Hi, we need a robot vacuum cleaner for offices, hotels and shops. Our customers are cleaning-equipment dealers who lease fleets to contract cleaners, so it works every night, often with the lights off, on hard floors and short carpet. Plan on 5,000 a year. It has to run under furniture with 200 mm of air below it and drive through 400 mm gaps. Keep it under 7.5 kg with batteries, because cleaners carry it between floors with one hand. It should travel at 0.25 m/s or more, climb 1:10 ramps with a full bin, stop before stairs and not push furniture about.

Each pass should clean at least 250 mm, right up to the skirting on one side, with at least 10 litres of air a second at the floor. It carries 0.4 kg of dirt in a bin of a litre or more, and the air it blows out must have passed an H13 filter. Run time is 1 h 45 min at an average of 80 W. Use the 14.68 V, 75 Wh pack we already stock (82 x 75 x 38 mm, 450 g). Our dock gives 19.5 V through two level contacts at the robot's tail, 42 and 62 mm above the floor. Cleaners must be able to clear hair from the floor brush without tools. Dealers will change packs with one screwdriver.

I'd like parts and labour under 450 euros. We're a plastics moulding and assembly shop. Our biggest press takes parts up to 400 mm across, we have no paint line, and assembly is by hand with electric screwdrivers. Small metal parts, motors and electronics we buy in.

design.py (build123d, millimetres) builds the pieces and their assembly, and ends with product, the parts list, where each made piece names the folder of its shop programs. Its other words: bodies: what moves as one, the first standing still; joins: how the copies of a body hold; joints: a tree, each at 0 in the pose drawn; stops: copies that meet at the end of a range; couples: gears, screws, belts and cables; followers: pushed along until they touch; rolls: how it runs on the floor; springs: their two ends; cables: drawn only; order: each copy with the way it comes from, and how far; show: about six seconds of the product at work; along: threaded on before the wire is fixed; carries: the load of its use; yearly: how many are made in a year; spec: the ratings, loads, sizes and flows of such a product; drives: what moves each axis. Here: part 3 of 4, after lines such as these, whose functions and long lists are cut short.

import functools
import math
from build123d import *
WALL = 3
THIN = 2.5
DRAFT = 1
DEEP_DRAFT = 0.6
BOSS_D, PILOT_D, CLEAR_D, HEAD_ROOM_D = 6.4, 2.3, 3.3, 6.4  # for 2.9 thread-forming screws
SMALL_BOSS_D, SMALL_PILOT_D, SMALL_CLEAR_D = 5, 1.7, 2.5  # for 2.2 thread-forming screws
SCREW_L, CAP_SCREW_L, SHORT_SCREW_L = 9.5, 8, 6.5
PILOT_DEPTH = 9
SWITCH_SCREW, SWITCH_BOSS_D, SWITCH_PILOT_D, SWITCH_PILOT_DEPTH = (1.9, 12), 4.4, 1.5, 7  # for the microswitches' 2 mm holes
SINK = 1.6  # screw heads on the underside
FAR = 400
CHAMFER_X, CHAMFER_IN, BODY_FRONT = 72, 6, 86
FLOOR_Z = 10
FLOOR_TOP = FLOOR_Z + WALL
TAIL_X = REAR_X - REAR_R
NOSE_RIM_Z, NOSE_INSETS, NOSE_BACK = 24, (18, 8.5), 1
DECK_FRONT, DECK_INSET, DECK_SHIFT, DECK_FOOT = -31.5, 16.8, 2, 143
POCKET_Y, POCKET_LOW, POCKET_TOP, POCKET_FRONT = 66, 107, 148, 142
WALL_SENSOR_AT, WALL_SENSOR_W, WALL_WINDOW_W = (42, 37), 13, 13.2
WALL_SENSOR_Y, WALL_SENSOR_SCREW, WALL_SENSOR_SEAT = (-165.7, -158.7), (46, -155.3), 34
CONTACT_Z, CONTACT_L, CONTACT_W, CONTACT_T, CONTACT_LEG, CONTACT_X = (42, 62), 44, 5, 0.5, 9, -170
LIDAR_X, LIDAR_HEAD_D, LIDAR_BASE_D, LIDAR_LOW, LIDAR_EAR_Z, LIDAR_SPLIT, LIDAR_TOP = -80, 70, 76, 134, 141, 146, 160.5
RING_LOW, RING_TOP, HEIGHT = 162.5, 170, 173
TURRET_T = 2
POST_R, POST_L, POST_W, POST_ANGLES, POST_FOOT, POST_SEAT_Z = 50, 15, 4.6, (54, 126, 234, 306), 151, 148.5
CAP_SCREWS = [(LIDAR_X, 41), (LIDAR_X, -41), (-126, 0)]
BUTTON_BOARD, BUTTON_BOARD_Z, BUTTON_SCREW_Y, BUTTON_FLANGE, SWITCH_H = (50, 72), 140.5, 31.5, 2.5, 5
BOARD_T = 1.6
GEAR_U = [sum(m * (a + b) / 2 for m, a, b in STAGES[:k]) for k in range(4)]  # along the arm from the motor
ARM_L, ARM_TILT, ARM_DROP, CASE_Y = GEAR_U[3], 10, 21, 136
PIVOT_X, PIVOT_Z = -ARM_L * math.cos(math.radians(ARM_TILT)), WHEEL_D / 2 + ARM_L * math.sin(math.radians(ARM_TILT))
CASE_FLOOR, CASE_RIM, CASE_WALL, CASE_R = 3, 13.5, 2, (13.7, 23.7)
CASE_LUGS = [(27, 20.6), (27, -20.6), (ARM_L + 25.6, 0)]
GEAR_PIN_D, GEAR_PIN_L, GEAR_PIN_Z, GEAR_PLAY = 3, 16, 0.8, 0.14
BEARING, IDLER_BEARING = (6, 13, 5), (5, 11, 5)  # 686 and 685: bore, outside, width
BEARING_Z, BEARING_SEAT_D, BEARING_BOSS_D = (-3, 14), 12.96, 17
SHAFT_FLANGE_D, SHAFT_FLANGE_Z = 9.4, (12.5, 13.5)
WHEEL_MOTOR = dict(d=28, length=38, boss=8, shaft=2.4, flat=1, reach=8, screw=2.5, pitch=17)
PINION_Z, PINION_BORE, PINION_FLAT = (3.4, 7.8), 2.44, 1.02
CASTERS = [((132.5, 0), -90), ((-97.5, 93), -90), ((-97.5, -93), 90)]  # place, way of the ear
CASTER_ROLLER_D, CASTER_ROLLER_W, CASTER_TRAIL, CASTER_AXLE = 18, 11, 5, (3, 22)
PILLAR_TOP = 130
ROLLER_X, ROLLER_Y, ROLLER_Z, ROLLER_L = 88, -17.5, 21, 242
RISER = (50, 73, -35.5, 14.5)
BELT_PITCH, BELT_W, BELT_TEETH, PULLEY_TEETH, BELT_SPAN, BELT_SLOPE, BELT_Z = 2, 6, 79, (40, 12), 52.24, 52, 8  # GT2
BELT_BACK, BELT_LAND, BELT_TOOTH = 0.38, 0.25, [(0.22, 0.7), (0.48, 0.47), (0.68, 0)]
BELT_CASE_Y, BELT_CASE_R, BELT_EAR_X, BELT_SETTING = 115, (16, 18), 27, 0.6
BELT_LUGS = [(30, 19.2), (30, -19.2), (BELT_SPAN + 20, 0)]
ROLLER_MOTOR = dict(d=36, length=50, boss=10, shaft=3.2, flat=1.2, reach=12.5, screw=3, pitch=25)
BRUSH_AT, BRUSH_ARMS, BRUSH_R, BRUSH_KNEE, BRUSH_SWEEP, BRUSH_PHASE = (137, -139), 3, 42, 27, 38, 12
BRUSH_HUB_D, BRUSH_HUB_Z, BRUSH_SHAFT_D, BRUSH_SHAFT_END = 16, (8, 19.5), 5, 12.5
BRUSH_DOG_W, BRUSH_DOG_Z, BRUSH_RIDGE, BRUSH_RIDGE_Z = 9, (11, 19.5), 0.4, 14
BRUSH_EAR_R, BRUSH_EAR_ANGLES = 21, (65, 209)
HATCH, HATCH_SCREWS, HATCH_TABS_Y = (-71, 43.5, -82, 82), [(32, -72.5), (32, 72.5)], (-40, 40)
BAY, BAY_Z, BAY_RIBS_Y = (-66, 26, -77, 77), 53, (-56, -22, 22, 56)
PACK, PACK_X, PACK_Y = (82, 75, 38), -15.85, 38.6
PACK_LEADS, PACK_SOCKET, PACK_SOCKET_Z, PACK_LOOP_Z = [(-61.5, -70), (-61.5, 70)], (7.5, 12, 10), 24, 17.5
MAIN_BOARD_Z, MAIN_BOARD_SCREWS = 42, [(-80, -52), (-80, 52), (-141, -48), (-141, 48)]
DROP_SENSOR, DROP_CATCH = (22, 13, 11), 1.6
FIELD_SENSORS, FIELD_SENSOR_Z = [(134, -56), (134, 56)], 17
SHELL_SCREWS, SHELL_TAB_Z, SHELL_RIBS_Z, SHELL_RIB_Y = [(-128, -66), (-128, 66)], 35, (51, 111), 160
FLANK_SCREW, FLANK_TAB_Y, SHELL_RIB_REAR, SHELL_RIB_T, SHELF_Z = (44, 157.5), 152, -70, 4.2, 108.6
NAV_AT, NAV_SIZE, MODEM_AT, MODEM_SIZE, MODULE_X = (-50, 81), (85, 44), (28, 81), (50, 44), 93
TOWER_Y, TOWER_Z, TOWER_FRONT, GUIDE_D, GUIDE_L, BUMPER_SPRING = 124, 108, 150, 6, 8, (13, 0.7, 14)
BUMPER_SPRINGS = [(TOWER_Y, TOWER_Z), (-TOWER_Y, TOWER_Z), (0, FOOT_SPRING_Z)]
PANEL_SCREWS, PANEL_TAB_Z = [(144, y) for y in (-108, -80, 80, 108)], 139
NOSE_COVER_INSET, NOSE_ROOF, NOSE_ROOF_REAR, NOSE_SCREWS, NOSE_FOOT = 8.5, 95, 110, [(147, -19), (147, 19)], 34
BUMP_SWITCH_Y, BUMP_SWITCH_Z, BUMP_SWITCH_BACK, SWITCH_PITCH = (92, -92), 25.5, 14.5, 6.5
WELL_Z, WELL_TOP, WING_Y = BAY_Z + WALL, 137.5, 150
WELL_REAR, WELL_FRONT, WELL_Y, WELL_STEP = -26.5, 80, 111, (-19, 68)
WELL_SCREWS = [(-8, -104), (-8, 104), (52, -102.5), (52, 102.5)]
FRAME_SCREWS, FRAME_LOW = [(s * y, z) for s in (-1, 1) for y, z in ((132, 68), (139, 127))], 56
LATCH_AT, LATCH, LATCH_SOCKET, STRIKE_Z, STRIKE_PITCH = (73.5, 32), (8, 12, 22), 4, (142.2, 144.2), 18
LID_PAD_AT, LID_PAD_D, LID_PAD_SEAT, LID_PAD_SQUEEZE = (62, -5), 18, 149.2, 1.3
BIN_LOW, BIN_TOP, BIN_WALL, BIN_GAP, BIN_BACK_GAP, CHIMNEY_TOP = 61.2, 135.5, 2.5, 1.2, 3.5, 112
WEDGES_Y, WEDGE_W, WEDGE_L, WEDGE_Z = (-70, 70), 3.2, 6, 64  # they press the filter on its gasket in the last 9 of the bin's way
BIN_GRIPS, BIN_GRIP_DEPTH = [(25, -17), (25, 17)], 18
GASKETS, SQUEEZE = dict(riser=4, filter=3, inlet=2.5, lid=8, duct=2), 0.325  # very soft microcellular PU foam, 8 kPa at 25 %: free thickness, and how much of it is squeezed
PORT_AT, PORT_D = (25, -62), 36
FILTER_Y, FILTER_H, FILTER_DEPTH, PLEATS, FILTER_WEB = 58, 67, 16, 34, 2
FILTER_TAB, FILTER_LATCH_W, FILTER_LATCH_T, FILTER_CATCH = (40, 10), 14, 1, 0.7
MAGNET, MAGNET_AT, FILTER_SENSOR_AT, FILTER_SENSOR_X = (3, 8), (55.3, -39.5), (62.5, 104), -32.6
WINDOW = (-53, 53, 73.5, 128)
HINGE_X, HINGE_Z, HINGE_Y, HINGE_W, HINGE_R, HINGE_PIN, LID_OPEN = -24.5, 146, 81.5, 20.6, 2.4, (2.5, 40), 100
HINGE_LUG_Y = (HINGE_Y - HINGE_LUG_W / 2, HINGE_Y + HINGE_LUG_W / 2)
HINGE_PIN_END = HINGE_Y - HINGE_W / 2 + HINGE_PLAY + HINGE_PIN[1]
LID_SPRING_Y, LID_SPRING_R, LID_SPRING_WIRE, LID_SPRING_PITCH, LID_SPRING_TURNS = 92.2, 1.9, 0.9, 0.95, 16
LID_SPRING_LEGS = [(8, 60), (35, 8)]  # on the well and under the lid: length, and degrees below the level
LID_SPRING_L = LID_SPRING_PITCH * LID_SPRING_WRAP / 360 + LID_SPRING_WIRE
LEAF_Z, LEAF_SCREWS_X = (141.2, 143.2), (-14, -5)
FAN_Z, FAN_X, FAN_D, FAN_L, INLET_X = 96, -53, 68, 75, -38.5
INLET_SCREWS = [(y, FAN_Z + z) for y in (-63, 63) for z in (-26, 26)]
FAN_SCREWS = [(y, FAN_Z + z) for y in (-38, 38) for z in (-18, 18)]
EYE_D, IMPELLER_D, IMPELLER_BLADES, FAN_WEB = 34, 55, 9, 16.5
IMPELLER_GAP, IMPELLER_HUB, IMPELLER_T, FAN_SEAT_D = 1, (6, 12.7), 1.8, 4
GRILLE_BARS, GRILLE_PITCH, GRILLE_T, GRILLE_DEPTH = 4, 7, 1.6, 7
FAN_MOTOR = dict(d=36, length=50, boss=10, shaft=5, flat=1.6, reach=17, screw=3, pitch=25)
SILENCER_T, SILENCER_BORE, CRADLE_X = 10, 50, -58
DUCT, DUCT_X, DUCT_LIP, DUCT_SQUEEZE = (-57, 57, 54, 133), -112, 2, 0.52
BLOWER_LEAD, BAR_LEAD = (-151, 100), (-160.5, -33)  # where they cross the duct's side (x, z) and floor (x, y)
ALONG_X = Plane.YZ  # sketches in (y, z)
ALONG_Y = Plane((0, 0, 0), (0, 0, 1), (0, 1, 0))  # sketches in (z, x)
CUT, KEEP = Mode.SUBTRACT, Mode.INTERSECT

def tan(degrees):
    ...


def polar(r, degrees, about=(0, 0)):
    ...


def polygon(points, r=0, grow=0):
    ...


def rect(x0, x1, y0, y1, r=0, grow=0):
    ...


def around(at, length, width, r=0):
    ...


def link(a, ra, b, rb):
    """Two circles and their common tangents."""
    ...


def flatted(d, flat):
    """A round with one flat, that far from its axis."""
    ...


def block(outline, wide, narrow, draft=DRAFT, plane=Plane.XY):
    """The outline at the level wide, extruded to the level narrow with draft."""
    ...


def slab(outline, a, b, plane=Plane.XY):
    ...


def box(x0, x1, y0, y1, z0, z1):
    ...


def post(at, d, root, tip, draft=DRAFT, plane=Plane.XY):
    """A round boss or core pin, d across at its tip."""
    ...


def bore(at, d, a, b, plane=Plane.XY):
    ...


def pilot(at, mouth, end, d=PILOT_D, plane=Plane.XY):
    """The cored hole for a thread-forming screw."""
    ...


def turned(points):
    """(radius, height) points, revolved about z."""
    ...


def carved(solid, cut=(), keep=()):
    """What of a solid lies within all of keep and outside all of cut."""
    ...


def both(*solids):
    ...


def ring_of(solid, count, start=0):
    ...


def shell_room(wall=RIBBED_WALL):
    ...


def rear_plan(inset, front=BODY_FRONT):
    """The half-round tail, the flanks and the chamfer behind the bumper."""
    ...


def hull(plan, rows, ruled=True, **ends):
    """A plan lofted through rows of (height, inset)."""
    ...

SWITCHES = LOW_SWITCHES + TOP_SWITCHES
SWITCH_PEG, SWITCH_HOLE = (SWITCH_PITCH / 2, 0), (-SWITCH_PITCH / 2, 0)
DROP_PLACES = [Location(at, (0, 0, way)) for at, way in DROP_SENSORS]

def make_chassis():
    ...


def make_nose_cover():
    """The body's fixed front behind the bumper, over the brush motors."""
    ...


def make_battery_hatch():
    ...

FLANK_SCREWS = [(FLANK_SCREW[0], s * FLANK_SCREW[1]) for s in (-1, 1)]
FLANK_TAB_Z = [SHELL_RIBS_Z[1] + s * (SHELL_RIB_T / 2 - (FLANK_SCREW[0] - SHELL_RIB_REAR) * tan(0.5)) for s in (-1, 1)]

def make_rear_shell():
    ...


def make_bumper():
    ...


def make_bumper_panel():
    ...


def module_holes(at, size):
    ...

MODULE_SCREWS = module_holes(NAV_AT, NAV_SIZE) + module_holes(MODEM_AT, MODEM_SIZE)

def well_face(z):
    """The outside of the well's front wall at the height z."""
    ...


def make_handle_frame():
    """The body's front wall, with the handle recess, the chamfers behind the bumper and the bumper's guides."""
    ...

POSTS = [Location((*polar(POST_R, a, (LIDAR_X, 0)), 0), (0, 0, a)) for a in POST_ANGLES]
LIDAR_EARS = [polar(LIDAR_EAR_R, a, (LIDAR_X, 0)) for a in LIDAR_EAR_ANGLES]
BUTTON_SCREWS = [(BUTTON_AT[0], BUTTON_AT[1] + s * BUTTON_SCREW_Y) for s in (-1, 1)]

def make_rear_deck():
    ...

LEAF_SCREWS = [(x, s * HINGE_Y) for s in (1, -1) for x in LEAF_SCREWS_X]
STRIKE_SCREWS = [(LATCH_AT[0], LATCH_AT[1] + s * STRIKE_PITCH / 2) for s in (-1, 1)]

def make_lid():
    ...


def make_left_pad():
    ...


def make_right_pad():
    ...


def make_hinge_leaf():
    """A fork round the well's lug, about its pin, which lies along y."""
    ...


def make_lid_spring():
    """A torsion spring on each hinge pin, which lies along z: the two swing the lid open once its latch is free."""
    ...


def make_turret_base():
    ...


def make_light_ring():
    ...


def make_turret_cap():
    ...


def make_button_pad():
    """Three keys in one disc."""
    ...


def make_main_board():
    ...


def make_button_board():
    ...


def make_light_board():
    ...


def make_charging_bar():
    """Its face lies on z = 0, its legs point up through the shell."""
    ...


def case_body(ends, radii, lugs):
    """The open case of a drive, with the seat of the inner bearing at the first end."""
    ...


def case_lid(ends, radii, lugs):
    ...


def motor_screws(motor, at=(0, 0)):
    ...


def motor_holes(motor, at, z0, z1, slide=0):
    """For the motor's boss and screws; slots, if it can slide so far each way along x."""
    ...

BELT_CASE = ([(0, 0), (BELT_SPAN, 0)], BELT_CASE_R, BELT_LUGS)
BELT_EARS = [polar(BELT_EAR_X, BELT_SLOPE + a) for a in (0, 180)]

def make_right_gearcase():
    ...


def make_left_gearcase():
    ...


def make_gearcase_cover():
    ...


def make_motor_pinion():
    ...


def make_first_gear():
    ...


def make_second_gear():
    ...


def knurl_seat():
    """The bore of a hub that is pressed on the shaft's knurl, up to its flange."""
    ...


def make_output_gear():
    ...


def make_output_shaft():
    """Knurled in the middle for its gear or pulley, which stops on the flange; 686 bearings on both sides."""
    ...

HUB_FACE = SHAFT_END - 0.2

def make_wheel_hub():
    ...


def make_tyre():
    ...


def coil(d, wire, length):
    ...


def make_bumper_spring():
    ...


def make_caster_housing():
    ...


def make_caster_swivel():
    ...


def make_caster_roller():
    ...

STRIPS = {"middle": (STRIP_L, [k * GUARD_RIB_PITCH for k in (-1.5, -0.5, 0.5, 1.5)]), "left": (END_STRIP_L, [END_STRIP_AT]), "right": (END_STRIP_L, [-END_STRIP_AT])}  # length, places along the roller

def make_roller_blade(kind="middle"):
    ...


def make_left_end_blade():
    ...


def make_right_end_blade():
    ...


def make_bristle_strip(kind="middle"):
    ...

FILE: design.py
def make_belt_case():
    with BuildPart() as p:
        add(case_body(*BELT_CASE))
        add([carved(slab(link(at, 4.5, (at[0] / 2, at[1] / 2), 6), 0, CASE_FLOOR - 0.5), cut=[bore(at, CLEAR_D, 0, CASE_FLOOR), bore((0, 0), 2 * BELT_CASE_R[0] - 3, 0, CASE_FLOOR)]) for at in BELT_EARS])
        add(motor_holes(ROLLER_MOTOR, (BELT_SPAN, 0), 0, CASE_FLOOR, BELT_SETTING), mode=CUT)  # the slots set the belt's tension
    return p.part


def make_belt_cover():
    with BuildPart() as p:
        add(case_lid(*BELT_CASE))
    return p.part


PULLEY_R = [n * BELT_PITCH / (2 * math.pi) for n in PULLEY_TEETH]
BELT_LEAN = math.asin((PULLEY_R[0] - PULLEY_R[1]) / BELT_SPAN)
BELT_RUN = BELT_SPAN * math.cos(BELT_LEAN)


def belt_point(s, h):
    """s along the belt, clockwise from the top of the large pulley, and h outside its pitch line."""
    (r1, r2), a = PULLEY_R, BELT_LEAN
    if s < BELT_RUN:
        return (r1 + h) * math.sin(a) + s * math.cos(a), (r1 + h) * math.cos(a) - s * math.sin(a)
    s -= BELT_RUN
    if s < r2 * (math.pi - 2 * a):
        return polar(r2 + h, math.degrees(math.pi / 2 - a - s / r2), (BELT_SPAN, 0))
    s -= r2 * (math.pi - 2 * a)
    if s < BELT_RUN:
        return BELT_SPAN + (r2 + h) * math.sin(a) - s * math.cos(a), -(r2 + h) * math.cos(a) - s * math.sin(a)
    return polar(r1 + h, math.degrees(a - math.pi / 2 - (s - BELT_RUN) / r1))


def make_belt():
    tooth = [(-u, depth) for u, depth in BELT_TOOTH[::-1]] + BELT_TOOTH
    with BuildPart() as p:
        with BuildSketch(Plane.XY.offset(BELT_Z - BELT_W / 2)):
            add(link((0, 0), PULLEY_R[0] + BELT_BACK, (BELT_SPAN, 0), PULLEY_R[1] + BELT_BACK))
            Polygon(*[belt_point((k + 0.5) * BELT_PITCH + u, -BELT_LAND - depth) for k in range(BELT_TEETH) for u, depth in tooth], align=None, mode=CUT)
        extrude(amount=BELT_W)
    return p.part


def pulley_outline(which):
    r, teeth = PULLEY_R[which], PULLEY_TEETH[which]
    first = math.pi / 2 - BELT_LEAN - (BELT_PITCH / 2 - which * BELT_RUN) / r
    groove = [(-0.76, 0.02), (-0.5, 0.62), (0, 0.84), (0.5, 0.62), (0.76, 0.02)]
    return polygon([polar(r - BELT_LAND - depth, math.degrees(first + (k * BELT_PITCH + u) / r)) for k in range(teeth) for u, depth in groove])


def make_roller_pulley():
    low, top = BELT_Z - BELT_W / 2 - 0.3, BELT_Z + BELT_W / 2 + 0.3
    with BuildPart() as p:
        extrude(Plane.XY.offset(low) * pulley_outline(0), amount=top - low)
        add(bore((0, 0), 2 * PULLEY_R[0] + 1.6, low - 1.2, low))
        add(post((0, 0), 11.6, top, SHAFT_FLANGE_Z[0]))
        add([turned([(6, top), (6.1, low + 1.4), (9.6, low + 1.4), (9.7, top)]), *knurl_seat()], mode=CUT)
    return p.part


def make_motor_pulley():
    low, top = BELT_Z - BELT_W / 2 - 0.8, BELT_Z + BELT_W / 2 + 0.4
    with BuildPart() as p:
        extrude(Plane.XY.offset(low) * pulley_outline(1), amount=top - low)
        add(bore((0, 0), 2 * PULLEY_R[1] + 2, top, top + 1.1))
        add(slab(flatted(ROLLER_MOTOR["shaft"] + 0.04, ROLLER_MOTOR["flat"] + 0.02), 0, CASE_RIM), mode=CUT)  # on the shaft's flat, with retaining compound
    return p.part


BRUSH_ARM_PATH = [(0, BRUSH_HUB_Z[0] + 4.5), (BRUSH_HUB_D / 2 + 1, BRUSH_HUB_Z[0] + 4.5), (BRUSH_KNEE - 0.5, 1.4), (BRUSH_R + 5, 0.3)]  # radius, height of an arm's middle; the floor bends the tips up


def brush_ridges(grow=0):
    """The ridges over which the corner brush clicks, or their grooves in its hub."""
    y, z = BRUSH_DOG_W / 2, BRUSH_RIDGE_Z
    side = polygon([(y - 0.2, z - 1.6), (y + BRUSH_RIDGE, z - 0.4), (y + BRUSH_RIDGE, z + 0.4), (y - 0.2, z + 1.6)], grow=grow)
    return both(slab(side, -2.5 - grow, 2.5 + grow, ALONG_X))


def make_brush_dog():
    """A square on the corner motor's shaft, from which the brush pulls off by hand; its mould parts at the ridges."""
    low, top = BRUSH_DOG_Z
    with BuildPart() as p:
        add([block(around((0, 0), BRUSH_DOG_W, BRUSH_DOG_W, 1.5), BRUSH_RIDGE_Z, z, 0.5) for z in (low, top)] + brush_ridges())
        add([slab(flatted(BRUSH_SHAFT_D + 0.1, BRUSH_SHAFT_D / 2 - 0.45), BRUSH_SHAFT_END, top), bore((0, 0), CLEAR_D, 0, top)], mode=CUT)
    return p.part


def make_corner_brush():
    (low, top), mid = BRUSH_HUB_Z, (BRUSH_KNEE + BRUSH_R) / 2
    with BuildSketch() as arm:
        with BuildLine():
            Polyline((BRUSH_KNEE + 1, 2), (BRUSH_HUB_D / 2 - 2, 2), (BRUSH_HUB_D / 2 - 2, -2), (BRUSH_KNEE - 2.5, -2))
            ThreePointArc((BRUSH_KNEE + 1, 2), polar(mid + 1, -BRUSH_SWEEP / 2.4), polar(BRUSH_R, -BRUSH_SWEEP))
            ThreePointArc((BRUSH_KNEE - 2.5, -2), polar(mid - 3, -BRUSH_SWEEP / 2), polar(BRUSH_R - 3, -BRUSH_SWEEP - 3))
            Line(polar(BRUSH_R, -BRUSH_SWEEP), polar(BRUSH_R - 3, -BRUSH_SWEEP - 3))
        make_face()
    with BuildPart() as p:
        with BuildSketch():
            with PolarLocations(0, BRUSH_ARMS):
                add(arm.sketch)
        extrude(amount=top)
        add(turned([(r, z + s * (1.6 if r < BRUSH_HUB_D else 1.15)) for s in (-1, 1) for r, z in BRUSH_ARM_PATH[::-s]]).rotate(Axis.Z, 180), mode=KEEP)
        add(turned([(3.3, low), (6, low), (BRUSH_HUB_D / 2, low + 2), (BRUSH_HUB_D / 2 - 0.1, low + 7), (BRUSH_HUB_D / 2 - 0.2, top), (3.2, top)]).rotate(Axis.Z, 60))
        add([block(around((0, 0), BRUSH_DOG_W + 0.15, BRUSH_DOG_W + 0.15, 1.5), top, BRUSH_DOG_Z[0], 0.5), *ring_of(brush_ridges(0.1)[0], 4)], mode=CUT)  # clicks on any way round; the soft hub strips off its core
    return p.part


# ======== Bin, well and blower
def well_plan(grow, rear=0):
    """The well's room at its top; it steps in at the hinges and at the latch."""
    (step_x, step_y), (x, y) = WELL_STEP, LATCH_AT
    left = [(WELL_FRONT, WELL_Y), (step_x, WELL_Y), (step_x, step_y), (WELL_REAR + rear, step_y)]
    notch = [(WELL_FRONT, y - 9.5), (x - 7.5, y - 9.5), (x - 7.5, y + 9.5), (WELL_FRONT, y + 9.5)]
    return polygon(left + [(a, -b) for a, b in left[::-1]] + notch, 1.8, grow)


COLLAR, COLLAR_X = (WINDOW[0] - 0.5, WINDOW[1] + 0.5, FAN_Z - 32.5, FAN_Z + 32.5), INLET_X + GASKETS["inlet"] * (1 - SQUEEZE)


def make_bin_well():
    rear, brim, front = WELL_REAR - THIN, DECK_FRONT + 0.5, WELL_FRONT + THIN
    with BuildPart() as p:
        add(block(well_plan(THIN), WELL_TOP, WELL_Z, DEEP_DRAFT))
        add(slab(rect(brim, front, -WING_Y + 1, WING_Y - 1), WELL_TOP - THIN, WELL_TOP))
        # wings that close the body under the lid's ends, and flanges for the handle frame
        wing = polygon([(WING_Y - 2.6, WELL_TOP), (WING_Y, WELL_TOP), (WING_Y + 0.5, SHELF_Z), (WING_Y + 11, SHELF_Z), (WING_Y + 11, SHELF_Z - THIN), (WING_Y - 2, SHELF_Z - THIN)])
        add(both(slab(wing, brim, CHAMFER_X, ALONG_X), block(rect(front - 3.6, front, WELL_Y - 2, WING_Y - 2), WELL_TOP, WELL_Z + 5, DEEP_DRAFT)))
        add([post(at, BOSS_D, SHELF_Z - 1, z, 0.5) for at in FLANK_SCREWS for z in (FLANK_TAB_Z[0], FLANK_TAB_Z[0] - PILOT_DEPTH - 1.5)])
        add(block(rect(front - THIN, front, LATCH_AT[1] - 11, LATCH_AT[1] + 11), WELL_TOP, POCKET_LOW - 2, DEEP_DRAFT))  # hides the latch from the handle recess
        add(block(rect(*COLLAR, r=5, grow=THIN), WELL_REAR - 1, COLLAR_X, DRAFT, ALONG_X))
        add([post(at, BOSS_D, WELL_REAR - 1, INLET_X, DRAFT, ALONG_X) for at in INLET_SCREWS] + [post(FILTER_SENSOR_AT, SMALL_BOSS_D, WELL_REAR - 1, FILTER_SENSOR_X, DRAFT, ALONG_X)])
        lug = carved(slab(link((HINGE_Z, HINGE_X), HINGE_R, (WELL_TOP - 1, HINGE_X + 2.8), HINGE_R), *HINGE_LUG_Y, ALONG_Y), cut=[box(-FAR, FAR, 0, FAR, 0, WELL_TOP - 1)])
        fall = LID_SPRING_LEGS[0][1]
        x, z = polar(LID_SPRING_R + LID_SPRING_WIRE / 2, -90 - fall, (HINGE_X, HINGE_Z))
        slope = [(level, x + (z - level) / tan(fall)) for level in (WELL_TOP + 2, WELL_TOP - 1)]
        seat = block(polygon(slope + [(level, HINGE_X - 0.9) for level, _ in slope[::-1]]), HINGE_LUG_Y[1] - 1, HINGE_PIN_END, 0.5, ALONG_Y)  # for the lid spring's short leg
        add(both(lug, seat))
        add(block(well_plan(0), WELL_TOP, WELL_Z + THIN, DEEP_DRAFT), mode=CUT)
        face = well_face(WEDGE_Z) - THIN - BIN_GAP + 0.07
        wedge = polygon([(WELL_Z + 1, face - 0.08), (WEDGE_Z, face), (WEDGE_Z + WEDGE_L, face + BIN_GAP + 0.1), (WELL_Z + 1, face + 2)])
        add([slab(wedge, y - WEDGE_W / 2, y + WEDGE_W / 2, ALONG_Y) for y in WEDGES_Y])
        add([pilot(at, FLANK_TAB_Z[0], FLANK_TAB_Z[0] - PILOT_DEPTH) for at in FLANK_SCREWS] + [pilot(FILTER_SENSOR_AT, FILTER_SENSOR_X, FILTER_SENSOR_X + 5.4, SMALL_PILOT_D, ALONG_X)], mode=CUT)
        add(block(rect(*COLLAR, r=2.5), COLLAR_X, rear + 0.2, DRAFT, ALONG_X), mode=CUT)
        add([slab(rect(*WINDOW, r=2), rear - 1, WELL_REAR + 2, ALONG_X), slab(rect(*RISER, r=4), WELL_Z, WELL_Z + THIN), slab(around(LATCH_AT, LATCH[0] + 0.2, LATCH[1] + 0.2), WELL_TOP - THIN - 0.5, WELL_TOP)], mode=CUT)
        add([bore(at, CLEAR_D, WELL_Z, WELL_Z + THIN) for at in WELL_SCREWS] + [pilot(at, INLET_X, WELL_REAR - 1.2, plane=ALONG_X) for at in INLET_SCREWS], mode=CUT)
        add([bore(at, CLEAR_D, front - 5, front + 1, ALONG_X) for at in FRAME_SCREWS] + [bore((y, TOWER_Z), 13, front - 5, front + 1, ALONG_X) for y in (-TOWER_Y, TOWER_Y)], mode=CUT)
        add(both(bore((HINGE_Z, HINGE_X), HINGE_PIN[0] + 0.2, *HINGE_LUG_Y, ALONG_Y)), mode=CUT)
    return p.part


def bin_plan(wall=0):
    return well_plan(-BIN_GAP - wall, BIN_BACK_GAP - BIN_GAP)


BIN_REAR = WELL_REAR + BIN_BACK_GAP


def make_bin():
    with BuildPart() as p:
        add(block(bin_plan(), BIN_TOP, BIN_LOW, DEEP_DRAFT))
        add(block(bin_plan(BIN_WALL), BIN_TOP, BIN_LOW + BIN_WALL, DEEP_DRAFT), mode=CUT)
        add(block(rect(*RISER, r=5.6, grow=1.6), BIN_LOW + 1, CHIMNEY_TOP, DEEP_DRAFT))
        add(block(rect(*RISER, r=4), BIN_LOW, CHIMNEY_TOP + 1, DEEP_DRAFT), mode=CUT)
        add([post((x, y), 4, BIN_LOW + 1, WELL_Z + THIN) for x in (-8, 68) for y in (-60, 60)])  # feet
        face, root = WELL_FRONT - 0.07, WELL_FRONT - BIN_GAP - 0.2
        wedge = polygon([(BIN_TOP, root), (BIN_TOP, face), (BIN_TOP - 1, face - 0.02), (BIN_TOP - 1 - WEDGE_L, root)])
        add([slab(wedge, y - WEDGE_W / 2, y + WEDGE_W / 2, ALONG_Y) for y in WEDGES_Y])
        add(slab(filter_outline(0.15, 5), BIN_REAR - 1, BIN_REAR + 4, ALONG_X).moved(Pos(0, 0, BIN_TOP)), mode=CUT)
    return p.part


def filter_outline(grow=0, above=THIN):
    """In (y, z), down from the bin's top edge; it narrows downward."""
    taper = FILTER_H * tan(DEEP_DRAFT)
    return polygon([(-FILTER_Y - grow, above), (taper - FILTER_Y - grow, -FILTER_H - grow), (FILTER_Y + grow - taper, -FILTER_H - grow), (FILTER_Y + grow, above)])


NOTCH_X, FILTER_CATCH_Z = BIN_REAR + FILTER_DEPTH + 0.15, BIN_TOP + FILTER_TAB[1] + 0.3


def filter_latch():
    """The outer form of the arm that holds the filter down by its tab."""
    tip, top = NOTCH_X - 0.25 - FILTER_CATCH, FILTER_CATCH_Z + 2.4
    side = polygon([(BIN_TOP, tip), (FILTER_CATCH_Z + 0.4, tip), (top, NOTCH_X + 0.1), (top, NOTCH_X + FILTER_LATCH_T), (BIN_TOP, NOTCH_X + FILTER_LATCH_T + 0.3)])
    return carved(slab(side, -FAR, FAR, ALONG_Y), keep=[block(around((NOTCH_X, 0), 10, FILTER_LATCH_W), BIN_TOP, top + 1)])


def make_bin_cover():
    """Welded on; the filter pulls out through its notch, and the bin is tipped out there."""
    top, boss = BIN_TOP + THIN, LID_PAD_SEAT - GASKETS["lid"] + LID_PAD_SQUEEZE
    notch = [(BIN_REAR - 10, x, -y, y) for x, y in ((NOTCH_X, FILTER_Y + 0.2), (BIN_REAR + BIN_WALL + 1.7, FILTER_Y + 2.7))]
    with BuildPart() as p:
        extrude(Plane.XY.offset(BIN_TOP) * bin_plan(), amount=THIN)
        add(carved(slab(bin_plan(BIN_WALL + 0.1), BIN_TOP - 3, BIN_TOP), cut=[slab(bin_plan(BIN_WALL + 1.6), 0, BIN_TOP), box(-FAR, BIN_REAR + 8, -FILTER_Y - 4, FILTER_Y + 4, 0, FAR)]))
        add([block(around(at, 40, 22, 8), BIN_TOP + 1, top - BIN_GRIP_DEPTH - 2, DRAFT) for at in BIN_GRIPS] + [post(PORT_AT, PORT_D + 10, BIN_TOP + 1, BIN_TOP - 3), post(LID_PAD_AT, LID_PAD_D + 3, top - 1, boss, 3)])
        add([block(around(at, 36, 18, 6), top, top - BIN_GRIP_DEPTH, DRAFT) for at in BIN_GRIPS] + [bore(PORT_AT, PORT_D + 6, BIN_TOP - 0.5, top), bore(PORT_AT, PORT_D, 0, top)], mode=CUT)
        add(post(LID_PAD_AT, LID_PAD_D - 2, BIN_TOP, boss - THIN, 3), mode=CUT)
        add([box(*outline, 0, FAR) for outline in notch] + [block(rect(*outline, grow=1), top, top - 1.5, 35) for outline in notch], mode=CUT)  # with a lead-in
        add(filter_latch())
        add(slab(polygon([(BIN_TOP, BIN_REAR), (BIN_TOP, NOTCH_X + 0.12), (FILTER_CATCH_Z, NOTCH_X), (FILTER_CATCH_Z, BIN_REAR)]), -FILTER_LATCH_W / 2, FILTER_LATCH_W / 2, ALONG_Y), mode=CUT)
    return p.part


def make_port_plug():
    """Shuts the port through which the bin is vacuumed out; its seat is z = 0."""
    r = PORT_D / 2
    with BuildPart() as p:
        add(turned([(0, 0), (r - 2, 0), (r - 1.9, -5), (r - 0.4, -5), (r + 0.5, -3), (r + 0.1, -2.5), (r + 0.1, 0), (r + 2.6, 0), (r + 2.6, 2), (0, 2)]))
        add(block(around((0, 0), 2, 16), 1, 5.5))
    return p.part


def gasket(outer, inner, thickness):
    with BuildPart() as p:
        with BuildSketch():
            add(outer)
            add(inner, mode=CUT)
        extrude(amount=thickness)
    return p.part


FILTER_OPEN = (WINDOW[0], WINDOW[1], WINDOW[2] - BIN_TOP, WINDOW[3] - BIN_TOP)


def make_riser_gasket():
    return gasket(rect(*RISER, r=8, grow=4), rect(*RISER, r=4), GASKETS["riser"])


def make_filter_gasket():
    return gasket(rect(*FILTER_OPEN, r=5, grow=3), rect(*FILTER_OPEN, r=2), GASKETS["filter"])


def make_inlet_gasket():
    return gasket(rect(*COLLAR, r=6, grow=3.5), rect(*COLLAR, r=2.5), GASKETS["inlet"])


def make_silencer():
    with BuildPart() as p:
        with BuildSketch():
            Circle(FAN_D / 2 - 1.8)
            Circle(SILENCER_BORE / 2, mode=CUT)
        extrude(amount=SILENCER_T)
    return p.part


def make_fan_cradle():
    with BuildPart() as p:
        with BuildSketch():
            add(rect(-20, 20, WELL_Z, FAN_Z - 27))
            with Locations((0, FAN_Z)):
                Circle(FAN_D / 2 - 0.3, mode=CUT)
        extrude(amount=6)
    return p.part


def make_lid_pad():
    """Holds the bin down on its gasket, and is thick enough to give the latch its stroke."""
    with BuildPart() as p:
        with BuildSketch():
            Circle(LID_PAD_D / 2)
        extrude(amount=GASKETS["lid"])
    return p.part


def make_battery_pad():
    with BuildPart() as p:
        extrude(around((0, 0), PACK[0] - 20, PACK[1] - 20, 4), amount=3)
    return p.part


def make_fan_inlet():
    with BuildPart() as p:
        add(slab(rect(*COLLAR, r=6, grow=4.5), INLET_X - THIN, INLET_X, ALONG_X))
        add([slab(link(at, 4.5, (at[0] * 0.85, at[1]), 4.5), INLET_X - THIN, INLET_X, ALONG_X) for at in INLET_SCREWS])
        add(block(rect(*COLLAR, r=5, grow=THIN), INLET_X - 1, FAN_X, DRAFT, ALONG_X))
        add(block(rect(*COLLAR, r=2.5), INLET_X, FAN_X + THIN, DRAFT, ALONG_X), mode=CUT)
        add([post(at, BOSS_D, FAN_X + 1, FAN_X + 10, DRAFT, ALONG_X) for at in FAN_SCREWS])
        add(carved(bore((0, FAN_Z), FAN_D - 5.7, FAN_X - 1.5, FAN_X, ALONG_X), cut=[bore((0, FAN_Z), FAN_D - 8.7, -FAR, 0, ALONG_X)]))  # spigot
        add([post((0, FAN_Z), EYE_D, FAN_X + THIN, FAN_X, 25, ALONG_X)] + [pilot(at, FAN_X, FAN_X + 8.5, plane=ALONG_X) for at in FAN_SCREWS], mode=CUT)
        bars = [(k - (GRILLE_BARS - 1) / 2) * GRILLE_PITCH for k in range(GRILLE_BARS)]
        add([block(around((y, FAN_Z), GRILLE_T, EYE_D + 6), FAN_X, FAN_X + GRILLE_DEPTH, DRAFT, ALONG_X) for y in bars])  # keep fingers from the impeller
        add([bore(at, CLEAR_D, INLET_X - THIN, INLET_X, ALONG_X) for at in INLET_SCREWS], mode=CUT)
    return p.part


FAN_EARS = [(y, z - FAN_Z) for y, z in FAN_SCREWS]


def make_fan_housing():
    """z runs with the air, from the inlet's face."""
    r, web = FAN_D / 2, FAN_WEB + THIN
    with BuildPart() as p:
        with BuildSketch(Plane.XZ):
            Polygon((r - 2.5, 0), (r, 0), (r - FAN_L * tan(DEEP_DRAFT), FAN_L), (r - 2.5, FAN_L), (r - 3.15, FAN_WEB), align=None)
        revolve(axis=Axis.Z)
        add([bore((0, 0), 46, FAN_WEB, web)] + ring_of(block(rect(20, r - 1.5, -1, 1), FAN_WEB, FAN_WEB + 14), 7))  # motor plate on guide vanes
        add([carved(slab(link(at, 4.5, (at[0] * 0.7, at[1] * 0.7), 6), 0, THIN), cut=[bore(at, CLEAR_D, 0, THIN), bore((0, 0), FAN_D - 3, 0, THIN)]) for at in FAN_EARS])
        add(motor_holes(FAN_MOTOR, (0, 0), FAN_WEB, web), mode=CUT)
    return p.part


def duct_form(wall=0):
    return block(rect(*DUCT, r=9 - wall, grow=-wall), TAIL_X - 3, DUCT_X - wall, DEEP_DRAFT, ALONG_X)


def duct_limit(seal=0):
    """Where the duct's rim ends, or its seal."""
    return Pos(GASKETS["duct"] - DUCT_SQUEEZE - seal, 0) * hull(rear_plan, shell_room())


def make_exhaust_duct():
    """Leads the air from the blower to the slots in the shell, which presses it on the blower's end through a foam seal."""
    end, seat = FAN_X - FAN_L, FAN_D - 2 * FAN_L * tan(DEEP_DRAFT) + 0.9
    with BuildPart() as p:
        add(duct_form())
        add(duct_form(THIN), mode=CUT)
        add(duct_limit(), mode=KEEP)
        add([post((0, FAN_Z), seat + 3.6, DUCT_X - 1, end - DUCT_LIP, DRAFT, ALONG_X), block(rect(-15, 15, FAN_Z, DUCT[3] - 1), DUCT_X - 1, end - DUCT_LIP, DRAFT, ALONG_X)])
        add([post((0, FAN_Z), seat, DUCT_X, end, DEEP_DRAFT, ALONG_X), bore((0, FAN_Z), FAN_D - 8, end - DUCT_LIP, end, ALONG_X)], mode=CUT)
        # notches in the rim, in which the leads of the blower and of the upper charging bar are laid
        add(block(around((DUCT[1], BLOWER_LEAD[1]), 12, 6.2), TAIL_X, BLOWER_LEAD[0] + 4.5, DRAFT, ALONG_X), mode=CUT)
        add(block(around((BAR_LEAD[1], DUCT[2]), 3.4, 12), TAIL_X, BAR_LEAD[0] + 2, DRAFT, ALONG_X), mode=CUT)
    return p.part


def make_duct_seal():
    with BuildPart() as p:
        add(duct_form())
        add([duct_form(THIN), duct_limit()], mode=CUT)
        add(duct_limit(GASKETS["duct"]), mode=KEEP)
    return p.part


def make_impeller():
    """Clamped between the shaft's shoulder and a nut, then balanced with its rotor to G6.3 by notching the rim."""
    (face, seat), r = IMPELLER_HUB, IMPELLER_D / 2
    back = seat - IMPELLER_T
    with BuildSketch() as blade:
        with BuildLine():
            ThreePointArc(polar(11, 0), polar(19, 28), polar(r - 1, 48))
            offset(amount=0.8, side=Side.BOTH)
        make_face()
    with BuildPart() as p:
        add(turned([(0, face), (3.7, face), (4.3, back), (r, back), (r, seat), (0, seat)]))
        add(ring_of(block(blade.face(), back + 0.5, IMPELLER_GAP), IMPELLER_BLADES))
        add(slab(flatted(FAN_SEAT_D + 0.02, FAN_MOTOR["flat"] + 0.02), 0, FAN_WEB), mode=CUT)
    return p.part


# ======== Bought parts
def pan_screw(d, length, head, height, point):
    """The face that bears on the work is z = 0; the shank points down."""
    tip = (0.1 * d, 0.8 * d) if point else (0.38 * d, 0.12 * d)
    with BuildPart() as p:
        add(turned([(0, -length), (tip[0], -length), (d / 2, tip[1] - length), (d / 2, 0), (head / 2, 0), (head / 2, 0.55 * height), (0.33 * head, height), (0, height)]))
        add(ring_of(box(-0.26 * head, 0.26 * head, -0.06 * head, 0.06 * head, 0.4 * height, height), 4)[:2], mode=CUT)
    return p.part


def washer(inner, outer, thickness):
    return coil(outer, (outer - inner) / 2, thickness)


def hex_nut(d, across, height):
    with BuildPart() as p:
        with BuildSketch():
            RegularPolygon(across / 2, 6, major_radius=False)
            Circle(d / 2, mode=CUT)
        extrude(amount=height)
    return p.part


def dowel(d, length):
    with BuildPart() as p:
        Cylinder(d / 2, length, align=(Align.CENTER, Align.CENTER, Align.MIN))
        chamfer(p.edges().filter_by(GeomType.CIRCLE), 0.1 * d)
    return p.part


def bearing_rings(size):
    inner, outer, width = size
    split_d = inner + 0.315 * (outer - inner)
    return washer(inner, split_d, width), washer(split_d + 0.2, outer, width)


def make_motor(motor):
    """Its front face is z = 0; the shaft points up."""
    d, length = motor["d"], motor["length"]
    with BuildPart() as p:
        add(turned([(0, -length), (d / 2 - 1, -length), (d / 2 - 1, 5 - length), (d / 2, 5 - length), (d / 2, -0.6), (d / 2 - 0.6, 0), (motor["boss"] / 2, 0), (motor["boss"] / 2, 2), (0, 2)]))
        add([bore((0, 0), motor["shaft"] + 0.1, 6 - length, 2), bore((0, 0), d / 2 + 0.6, 9.7 - length, -5.7)] + [bore(at, motor["screw"], -4.5, 0) for at in motor_screws(motor)], mode=CUT)
    return p.part


def make_rotor(motor, flat_from):
    with BuildPart() as p:
        add([bore((0, 0), motor["shaft"], 6.05 - motor["length"], motor["reach"]), bore((0, 0), motor["d"] / 2, 10 - motor["length"], -6)])  # shaft and magnet
        add(box(motor["flat"], 10, -10, 10, flat_from, FAR), mode=CUT)
    return p.part


FAN_SHOULDER, FAN_NUT = (FAN_WEB + THIN - z for z in IMPELLER_HUB[::-1])  # from the motor's face
FAN_THREAD = (FAN_NUT - 0.8, FAN_MOTOR["reach"])


def make_fan_rotor():
    """Its shaft steps down to the impeller's flatted seat, and ends in M3."""
    with BuildPart() as p:
        add(make_rotor(FAN_MOTOR, FAN_SHOULDER))
        add([carved(bore((0, 0), 10, z, FAR), cut=[bore((0, 0), d, z, FAR)]) for d, z in ((FAN_SEAT_D, FAN_SHOULDER), (3, FAN_THREAD[0]))], mode=CUT)
    return p.part


def make_corner_motor():
    """A worm gear motor, about its output; the 370 motor lies across, inboard."""
    seat, axis = NOSE_RIM_Z, (46, -11)
    with BuildPart() as p:
        add([bore((0, 0), 10, seat - WALL, seat), bore((0, 0), 17, seat, 39), bore((0, 0), 26, 39, 53), slab(rect(-19, -3, -5, 14, 3), 38, 55)])
        add([bore(axis, 26, 11, 17, ALONG_Y), bore(axis, 24.4, 17, 48, ALONG_Y), bore(axis, 6.4, 48, 50, ALONG_Y)] + [box(axis[1] + s * 8 - 1, axis[1] + s * 8 + 1, 48, 53, 45.7, 46.3) for s in (-1, 1)])
        add([slab(link((0, 0), 7, polar(BRUSH_EAR_R, a), 3.8), seat, seat + THIN) for a in BRUSH_EAR_ANGLES])
        add([bore(polar(BRUSH_EAR_R, a), CLEAR_D, seat, seat + THIN) for a in BRUSH_EAR_ANGLES] + [bore((0, 0), BRUSH_SHAFT_D + 0.1, 0, 50)], mode=CUT)
    return p.part


def make_corner_shaft():
    with BuildPart() as p:
        add(bore((0, 0), BRUSH_SHAFT_D, BRUSH_SHAFT_END, 49.95))
        add([box(BRUSH_SHAFT_D / 2 - 0.5, 10, -10, 10, 0, BRUSH_HUB_Z[1]), bore((0, 0), 3, 0, BRUSH_SHAFT_END + 6)], mode=CUT)
    return p.part


def make_lidar_base():
    with BuildPart() as p:
        add([bore((LIDAR_X, 0), LIDAR_BASE_D, LIDAR_LOW, LIDAR_SPLIT), slab(link((LIDAR_X - 25, 0), 12, (LIDAR_X - 48, 0), 10), LIDAR_LOW, LIDAR_SPLIT - 1)])
        add([slab(link(at, 4, ((at[0] + LIDAR_X) / 2, at[1] / 2), 6), LIDAR_EAR_Z - THIN, LIDAR_EAR_Z) for at in LIDAR_EARS])
        add([bore(at, CLEAR_D, 0, FAR) for at in LIDAR_EARS] + [bore((LIDAR_X, 0), 30.1, LIDAR_SPLIT - 7, LIDAR_SPLIT)], mode=CUT)
    return p.part


def make_lidar_head():
    r = LIDAR_HEAD_D / 2
    with BuildPart() as p:
        add(turned([(0, LIDAR_SPLIT - 6.95), (15, LIDAR_SPLIT - 6.95), (15, LIDAR_SPLIT + 0.5), (r, LIDAR_SPLIT + 0.5), (r, LIDAR_TOP - 1), (r - 1, LIDAR_TOP), (0, LIDAR_TOP)]))
        add([bore((y, LIDAR_TOP - 3.8), 4.6, r - 7, r, ALONG_X) for y in (-9, 9)], mode=CUT)  # laser and receiver
    return p.part


def make_battery_pack():
    with BuildPart() as p:
        Box(*PACK, align=(Align.CENTER, Align.CENTER, Align.MIN))
        fillet(p.edges().filter_by(Axis.X), 9)
        with Locations((-PACK[0] / 2, 0, PACK_SOCKET_Z)):
            Box(*PACK_SOCKET, align=(Align.MAX, Align.CENTER, Align.MIN))  # keyed socket, which opens downward
    return p.part


def make_filter():
    """An H13 cassette; the bin's wall lies between its two flanges. x points into the bin, from the wall's outside."""
    y0, y1, z0, z1 = FILTER_OPEN
    pitch, foot = (y1 - y0 + 1) / PLEATS, -FILTER_H - 2.5
    folds = [(FILTER_DEPTH - 1.5 if k % 2 else 0, y0 - 0.5 + k * pitch / 2) for k in range(2 * PLEATS + 1)]
    with BuildPart() as p:
        add([slab(filter_outline(), 0, FILTER_DEPTH, ALONG_X), slab(filter_outline(2.5), -1.5, 0, ALONG_X), slab(filter_outline(2.5), BIN_WALL + 0.15, BIN_WALL + 1.5, ALONG_X)])
        add(box(FILTER_DEPTH - 2, FILTER_DEPTH, -FILTER_TAB[0] / 2, FILTER_TAB[0] / 2, 0, FILTER_TAB[1]))
        add([slab(rect(*FILTER_OPEN), -2, FILTER_DEPTH, ALONG_X), bore(MAGNET_AT, MAGNET[0] + 0.05, -1.5, MAGNET[1] - 1.5, ALONG_X)], mode=CUT)
        # lead-ins: the grooves' mouths, the flanges' corners and the edge that meets the latch
        add(both(slab(polygon([(foot, -1), (foot + 4, 0), (foot + 4, BIN_WALL + 0.15), (foot, BIN_WALL + 1.1)]), FILTER_Y - 0.3, FAR, ALONG_Y)), mode=CUT)
        add(both(slab(polygon([(FILTER_Y, foot), (FILTER_Y + 3, foot), (FILTER_Y + 3, foot + 4)]), -2, BIN_WALL + 2, ALONG_X)), mode=CUT)
        add(slab(polygon([(-FILTER_H, FILTER_DEPTH - 1.5), (3 - FILTER_H, FILTER_DEPTH), (-FILTER_H, FILTER_DEPTH)]), -FAR, FAR, ALONG_Y), mode=CUT)
        add(slab(polygon([(x - 0.9, y) for x, y in folds] + [(x + 0.9, y) for x, y in folds[::-1]]), z0 - 1, z1 + 1))
        add(box(-1, FILTER_DEPTH, -FILTER_WEB / 2, FILTER_WEB / 2, z0 - 1, z1 + 1))  # the latch slides on this web's edge, clear of the pleats
    return p.part


def add_catches(half, root, ledge, tip):
    """Cuts a springy arm free in each side of a body, from the height root to tip; its barb bears at the height ledge."""
    low, high = sorted((root, tip))
    add(both(*[box(x - 0.3, x + 0.3, half - 1.5, half + 1, low, high) for x in (-2.3, 2.3)], box(-2.3, 2.3, half - 1.5, half - 0.8, low, high)), mode=CUT)
    add(both(slab(polygon([(half - 0.4, ledge), (half + 0.55, ledge), (half, low), (half - 0.4, low)]), -2, 2, ALONG_X)))


def make_drop_sensor():
    """Two infrared pairs; its flange lies on z = 0."""
    length, width, height = DROP_SENSOR
    with BuildPart() as p:
        add([slab(around((0, 0), length, width), -WALL + 0.2, height - WALL), slab(around((0, 0), length + 2, width - 4), 0, 1.5)])
        add([slab(around((x * length / 4.2, y * width / 5), 7.5, 3.8, 1), -WALL, 0) for x in (-1, 1) for y in (-1, 1)], mode=CUT)
        add_catches(width / 2, height - WALL - 1.5, -DROP_CATCH, -WALL + 0.2)
    return p.part

def make_wall_sensor():
    """On an ear on the chassis, behind the shell's window."""
    (x, z), (face, back) = WALL_SENSOR_AT, WALL_SENSOR_Y
    with BuildPart() as p:
        add(slab(around((z, x), WALL_SENSOR_W, WALL_SENSOR_W, 1.5), face, back, ALONG_Y))
        add(slab(link(WALL_SENSOR_SCREW, 2.5, (WALL_SENSOR_SCREW[0], back), 2.5), WALL_SENSOR_SEAT, WALL_SENSOR_SEAT + BOARD_T))
        add([bore((z + v, x + u), 4, face, face + 1.5, ALONG_Y) for u, v in ((-3, 2.5), (3, 2.5), (0, -3))] + [bore(WALL_SENSOR_SCREW, SMALL_CLEAR_D, 0, FAR)], mode=CUT)
    return p.part


def make_field_sensor():
    with BuildPart() as p:
        add([slab(around((4, 0), 18, 10, 1), 0, BOARD_T), slab(around((8, 0), 5, 6), 0, 4)])
        add(bore((0, 0), SMALL_CLEAR_D, 0, BOARD_T), mode=CUT)
    return p.part


def make_module(size, height, fins=0):
    with BuildPart() as p:
        add([slab(around((0, 0), *size, 2), 0, BOARD_T), slab(around((0, 0), size[0] - 22, size[1] - 12), 0, height)])
        add([bore(at, 3.2, 0, BOARD_T) for at in module_holes((0, 0), size)] + [slab(around((5 * (k - (fins - 1) / 2), 0), 3, size[1]), 5, height) for k in range(fins)], mode=CUT)
    return p.part


def make_antenna():
    with BuildPart() as p:
        extrude(around((0, 0), 40, 14, 2), amount=0.8)
    return p.part


def make_push_latch():
    """Its flange lies on z = 0."""
    with BuildPart() as p:
        add([slab(around((0, 0), *LATCH[:2]), -LATCH[2], 0), slab(around((0, 0), LATCH[0] + 2, LATCH[1] + 2), 0, 1)])
        add([slab(around((0, 0), 5, 6), -LATCH_SOCKET, 1), *both(box(-2.6, 2.6, LATCH[1] / 2 - 1.5, LATCH[1] / 2, -THIN, -THIN + 0.6))], mode=CUT)
        add_catches(LATCH[1] / 2, -THIN - 10, -THIN, -THIN)
    return p.part


def make_latch_strike():
    """The arrowhead that the latch grips."""
    low, top = STRIKE_Z
    tip = WELL_TOP - LATCH_SOCKET
    side = [(0.8, tip), (2.5, tip + 1.8), (1, tip + 2.6), (1, low)]
    with BuildPart() as p:
        add([slab(around((0, 0), 6, STRIKE_PITCH + 6, 2), low, top), slab(polygon(side + [(-y, z) for y, z in side[::-1]]), -1.5, 1.5, ALONG_X)])
        add([bore((0, s * STRIKE_PITCH / 2), SMALL_CLEAR_D, low, top) for s in (-1, 1)], mode=CUT)
    return p.part


SWITCH_HINGE, SWITCH_THICK = (-5.4, 5.3), 5.8


def make_switch_case():
    """A lever microswitch, between its mounting holes; the lever lies at +y."""
    with BuildPart() as p:
        add([box(-6.4, 6.4, -1.5, 5, 0, SWITCH_THICK)] + [box(x - 0.25, x + 0.25, -5, -1.5, 2.3, 3.5) for x in (-5.08, 0, 5.08)])
        add([bore((s * SWITCH_PITCH / 2, 0), 2, 0, SWITCH_THICK) for s in (-1, 1)] + [bore(SWITCH_HINGE, 1.3, 1.2, 4.6)], mode=CUT)
    return p.part


def make_switch_lever():
    with BuildPart() as p:
        with Locations(Location((*SWITCH_HINGE, SWITCH_THICK / 2), (0, 0, 12.5))):
            Cylinder(0.6, 3.2)
            with Locations((5.4, 0, 0)):
                Box(10.8, 0.3, 3.2)
    return p.part


# ======== Places
UP, DOWN, FORE, AFT, LEFT, RIGHT = (0, 0, 1), (0, 0, -1), (1, 0, 0), (-1, 0, 0), (0, 1, 0), (0, -1, 0)
SIDES = {"left": 1, "right": -1}


def frame(origin, z, x=None):
    return Location(Plane(origin, x_dir=x, z_dir=z))


def from_above(places, z):
    return [Pos(*at, z) for at in places]


def from_below(places, z):
    return [frame((*at, z), DOWN) for at in places]


ARM_WAY = (math.cos(math.radians(ARM_TILT)), 0, -math.sin(math.radians(ARM_TILT)))
BELT_WAY = (math.cos(math.radians(BELT_SLOPE)), 0, math.sin(math.radians(BELT_SLOPE)))
ARMS = [frame((PIVOT_X, s * CASE_Y, PIVOT_Z), (0, s, 0), ARM_WAY) for s in SIDES.values()]
AXLES = [arm * Pos(ARM_L, 0) for arm in ARMS]
BELT_DRIVE = frame((ROLLER_X, BELT_CASE_Y, ROLLER_Z), LEFT, BELT_WAY)
BELT_MOTOR = BELT_DRIVE * Pos(BELT_SPAN, 0)
SHAFTS = AXLES + [BELT_DRIVE]
ROLLER = frame((ROLLER_X, ROLLER_Y, ROLLER_Z), LEFT, BELT_WAY)
IDLER_END = ROLLER * Pos(0, 0, -ROLLER_L / 2) * Rot(180, 0, 0)
FAN = frame((FAN_X, 0, FAN_Z), AFT, LEFT)
FAN_DRIVE = FAN * Pos(0, 0, FAN_WEB + THIN) * Rot(180, 0, 0)
FILTER = Location((BIN_REAR, 0, BIN_TOP), (0, -DEEP_DRAFT, 0))
BRUSH = Location((*BRUSH_AT, 0), (0, 0, BRUSH_PHASE))
CASTER_AXLES = [frame((x - CASTER_TRAIL, y, CASTER_ROLLER_D / 2), LEFT) for (x, y), _ in CASTERS]
FILTER_SENSOR = frame((FILTER_SENSOR_X - BOARD_T, *FILTER_SENSOR_AT), FORE, DOWN)
ANTENNA = frame((BODY_FRONT, 91, 120.5), FORE, LEFT)
LID_SPRINGS = [frame((HINGE_X, y, HINGE_Z), RIGHT, FORE) for y in (LID_SPRING_Y + LID_SPRING_L, -LID_SPRING_Y)]
WASHER_T = 0.8


def spot(place, *local):
    return list((place * Pos(*local)).position) if local else list(place.position)


if __name__ == "__main__":
    screw, small_screw, short_screw = pan_screw(2.9, SCREW_L, 5.5, 2.4, True), pan_screw(2.2, SCREW_L, 4.2, 1.8, True), pan_screw(2.2, SHORT_SCREW_L, 4.2, 1.8, True)
    m3_screw, motor_screw, penny = pan_screw(3, 6, 5.6, 2.4, False), pan_screw(2.5, 6, 5, 2.1, False), washer(3.2, 9, WASHER_T)
    (inner_ring, outer_ring), (idler_inner, idler_outer) = bearing_rings(BEARING), bearing_rings(IDLER_BEARING)
    cover, pinion, first, second, output, shaft = make_gearcase_cover(), make_motor_pinion(), make_first_gear(), make_second_gear(), make_output_gear(), make_output_shaft()
    hub, tyre, wheel_motor, wheel_rotor = make_wheel_hub(), make_tyre(), make_motor(WHEEL_MOTOR), make_rotor(WHEEL_MOTOR, PINION_Z[0])
    blades, bristles = {"middle": make_roller_blade(), "left": make_left_end_blade(), "right": make_right_end_blade()}, {kind: make_bristle_strip(kind) for kind in STRIPS}
    housing, swivel, caster_roller, drop_sensor, switch, lever = make_caster_housing(), make_caster_swivel(), make_caster_roller(), make_drop_sensor(), make_switch_case(), make_switch_lever()
    assembly = Compound(children=[
        make_chassis(),  # Chassis-1
        make_nose_cover(),  # Nose cover-1
        *[place * screw for place in from_above(NOSE_SCREWS, NOSE_FOOT + THIN)],  # Nose screw
        make_rear_shell(),  # Rear shell-1
        make_rear_deck(),  # Rear deck-1
        make_handle_frame(),  # Handle frame-1
        make_bumper(),  # Bumper-1
        make_bumper_panel(),  # Bumper panel-1
        make_lid(),  # Lid-1
        Pos() * make_left_pad(),  # Left pad-1
        make_right_pad(),  # Right pad-1
        *[Pos(HINGE_X, s * HINGE_Y, HINGE_Z) * make_hinge_leaf() for s in SIDES.values()],  # Hinge leaf
        *[frame((HINGE_X, s * HINGE_PIN_END, HINGE_Z), (0, -s, 0)) * dowel(*HINGE_PIN) for s in SIDES.values()],  # Hinge pin
        *[place * make_lid_spring() for place in LID_SPRINGS],  # Lid spring
        *[place * short_screw for place in from_below(LEAF_SCREWS, LEAF_Z[0])],  # Leaf screw
        Pos(*LATCH_AT, WELL_TOP) * make_push_latch(),  # Push latch-1
        Pos(*LATCH_AT) * make_latch_strike(),  # Latch strike-1
        *[place * short_screw for place in from_below(STRIKE_SCREWS, STRIKE_Z[0])],  # Strike screw
        frame((*LID_PAD_AT, LID_PAD_SEAT), DOWN) * make_lid_pad(),  # Lid pad-1
        make_turret_base(),  # Turret base-1
        make_light_ring(),  # Light ring-1
        make_turret_cap(),  # Turret cap-1
        Pos(0, 0, RING_LOW + TURRET_T) * make_light_board(),  # Light board-1
        *[place * pan_screw(2.2, CAP_SCREW_L, 4.2, 1.8, True) for place in from_below(CAP_SCREWS, RING_LOW)],  # Cap screw
        *[place * frame((0, 0, POST_SEAT_Z), DOWN) * small_screw for place in POSTS],  # Post screw
        make_lidar_base(),  # Lidar base-1
        Pos(LIDAR_X, 0) * make_lidar_head(),  # Lidar head-1
        *[place * screw for place in from_below(LIDAR_EARS, LIDAR_EAR_Z - THIN)],  # Lidar screw
        make_button_pad(),  # Button pad-1
        Pos(0, 0, BUTTON_BOARD_Z) * make_button_board(),  # Button board-1
        *[place * short_screw for place in from_below(BUTTON_SCREWS, BUTTON_BOARD_Z)],  # Button board screw
        *[place * screw for place in from_below([at for at, _ in CASTERS[1:]], PILLAR_TOP - WALL)],  # Deck screw
        *[place * screw for place in from_above(SHELL_SCREWS, SHELL_TAB_Z + THIN) + from_above(FLANK_SCREWS, FLANK_TAB_Z[1])],  # Shell screw
        *[frame((CONTACT_X - CONTACT_T, 0, z), FORE, LEFT) * make_charging_bar() for z in CONTACT_Z],  # Charging bar
        make_wall_sensor(),  # Wall sensor-1
        *[place * screw for place in from_below(PANEL_SCREWS, PANEL_TAB_Z - THIN)],  # Panel screw
        *[frame((TOWER_FRONT, *at), FORE) * make_bumper_spring() for at in BUMPER_SPRINGS],  # Bumper spring
        *[frame((TOWER_FRONT - GUIDE_L, s * TOWER_Y, TOWER_Z), AFT) * penny for s in SIDES.values()],  # Bumper washer
        *[frame((TOWER_FRONT - GUIDE_L - WASHER_T, s * TOWER_Y, TOWER_Z), AFT) * screw for s in SIDES.values()],  # Bumper screw
        *[place * switch for place in SWITCHES],  # Microswitch
        *[place * lever for place in SWITCHES],  # Microswitch lever
        *[place * Pos(*SWITCH_HOLE, SWITCH_THICK) * pan_screw(*SWITCH_SCREW, 3.6, 1.6, True) for place in SWITCHES],  # Switch screw
        *[place * drop_sensor for place in DROP_PLACES],  # Drop sensor
        *[Pos(*at, FIELD_SENSOR_Z) * make_field_sensor() for at in FIELD_SENSORS],  # Magnetic field sensor
        FILTER_SENSOR * make_field_sensor(),  # Filter sensor-1
        *[place * short_screw for place in [*from_above(FIELD_SENSORS, FIELD_SENSOR_Z + BOARD_T), Pos(*WALL_SENSOR_SCREW, WALL_SENSOR_SEAT + BOARD_T), FILTER_SENSOR * Rot(180, 0, 0)]],  # Sensor screw
        Pos(0, 0, MAIN_BOARD_Z) * make_main_board(),  # Main board-1
        *[place * screw for place in from_above(MAIN_BOARD_SCREWS, MAIN_BOARD_Z + BOARD_T)],  # Board screw
        frame((MODULE_X, *NAV_AT), FORE, LEFT) * make_module(NAV_SIZE, 14, 11),  # Navigation computer-1
        frame((MODULE_X, *MODEM_AT), FORE, LEFT) * make_module(MODEM_SIZE, 5),  # Cellular modem-1
        *[frame((MODULE_X + BOARD_T, *at), FORE) * screw for at in MODULE_SCREWS],  # Module screw
        ANTENNA * make_antenna(),  # Antenna-1
        *[Pos(PACK_X, s * PACK_Y, FLOOR_TOP) * make_battery_pack() for s in SIDES.values()],  # Battery pack
        *[Pos(PACK_X, s * PACK_Y, BAY_Z - 3) * make_battery_pad() for s in SIDES.values()],  # Battery pad
        make_battery_hatch(),  # Battery hatch-1
        *[place * screw for place in from_below(HATCH_SCREWS, FLOOR_Z + SINK)],  # Hatch screw
        ARMS[0] * make_left_gearcase(),  # Left gearcase-1
        ARMS[1] * make_right_gearcase(),  # Right gearcase-1
        *[arm * cover for arm in ARMS],  # Gearcase cover
        *[arm * wheel_motor for arm in ARMS],  # Wheel motor
        *[arm * wheel_rotor for arm in ARMS],  # Wheel motor rotor
        *[arm * Pos(*at, CASE_FLOOR) * motor_screw for arm in ARMS for at in motor_screws(WHEEL_MOTOR)],  # Motor screw with thread lock
        *[arm * pinion for arm in ARMS],  # Motor pinion
        *[arm * Pos(u, 0, GEAR_PIN_Z) * dowel(GEAR_PIN_D, GEAR_PIN_L) for arm in ARMS for u in GEAR_U[1:3]],  # Gear pin
        *[arm * Pos(GEAR_U[1], 0) * first for arm in ARMS],  # First gear
        *[arm * Pos(GEAR_U[2], 0) * second for arm in ARMS],  # Second gear
        *[axle * output for axle in AXLES],  # Output gear
        *[place * shaft for place in SHAFTS],  # Output shaft
        *[place * Pos(0, 0, z) * inner_ring for place in SHAFTS for z in BEARING_Z],  # Bearing inner ring
        *[place * Pos(0, 0, z) * outer_ring for place in SHAFTS for z in BEARING_Z],  # Bearing outer ring
        *[place * Pos(*at, CASE_RIM + CASE_WALL) * small_screw for place, lugs in ((ARMS[0], CASE_LUGS), (ARMS[1], CASE_LUGS), (BELT_DRIVE, BELT_LUGS)) for at in lugs],  # Case screw
        *[axle * hub for axle in AXLES],  # Wheel hub
        *[axle * tyre for axle in AXLES],  # Tyre
        *[place * frame((0, 0, HUB_FACE), DOWN) * penny for place in SHAFTS],  # Shaft washer
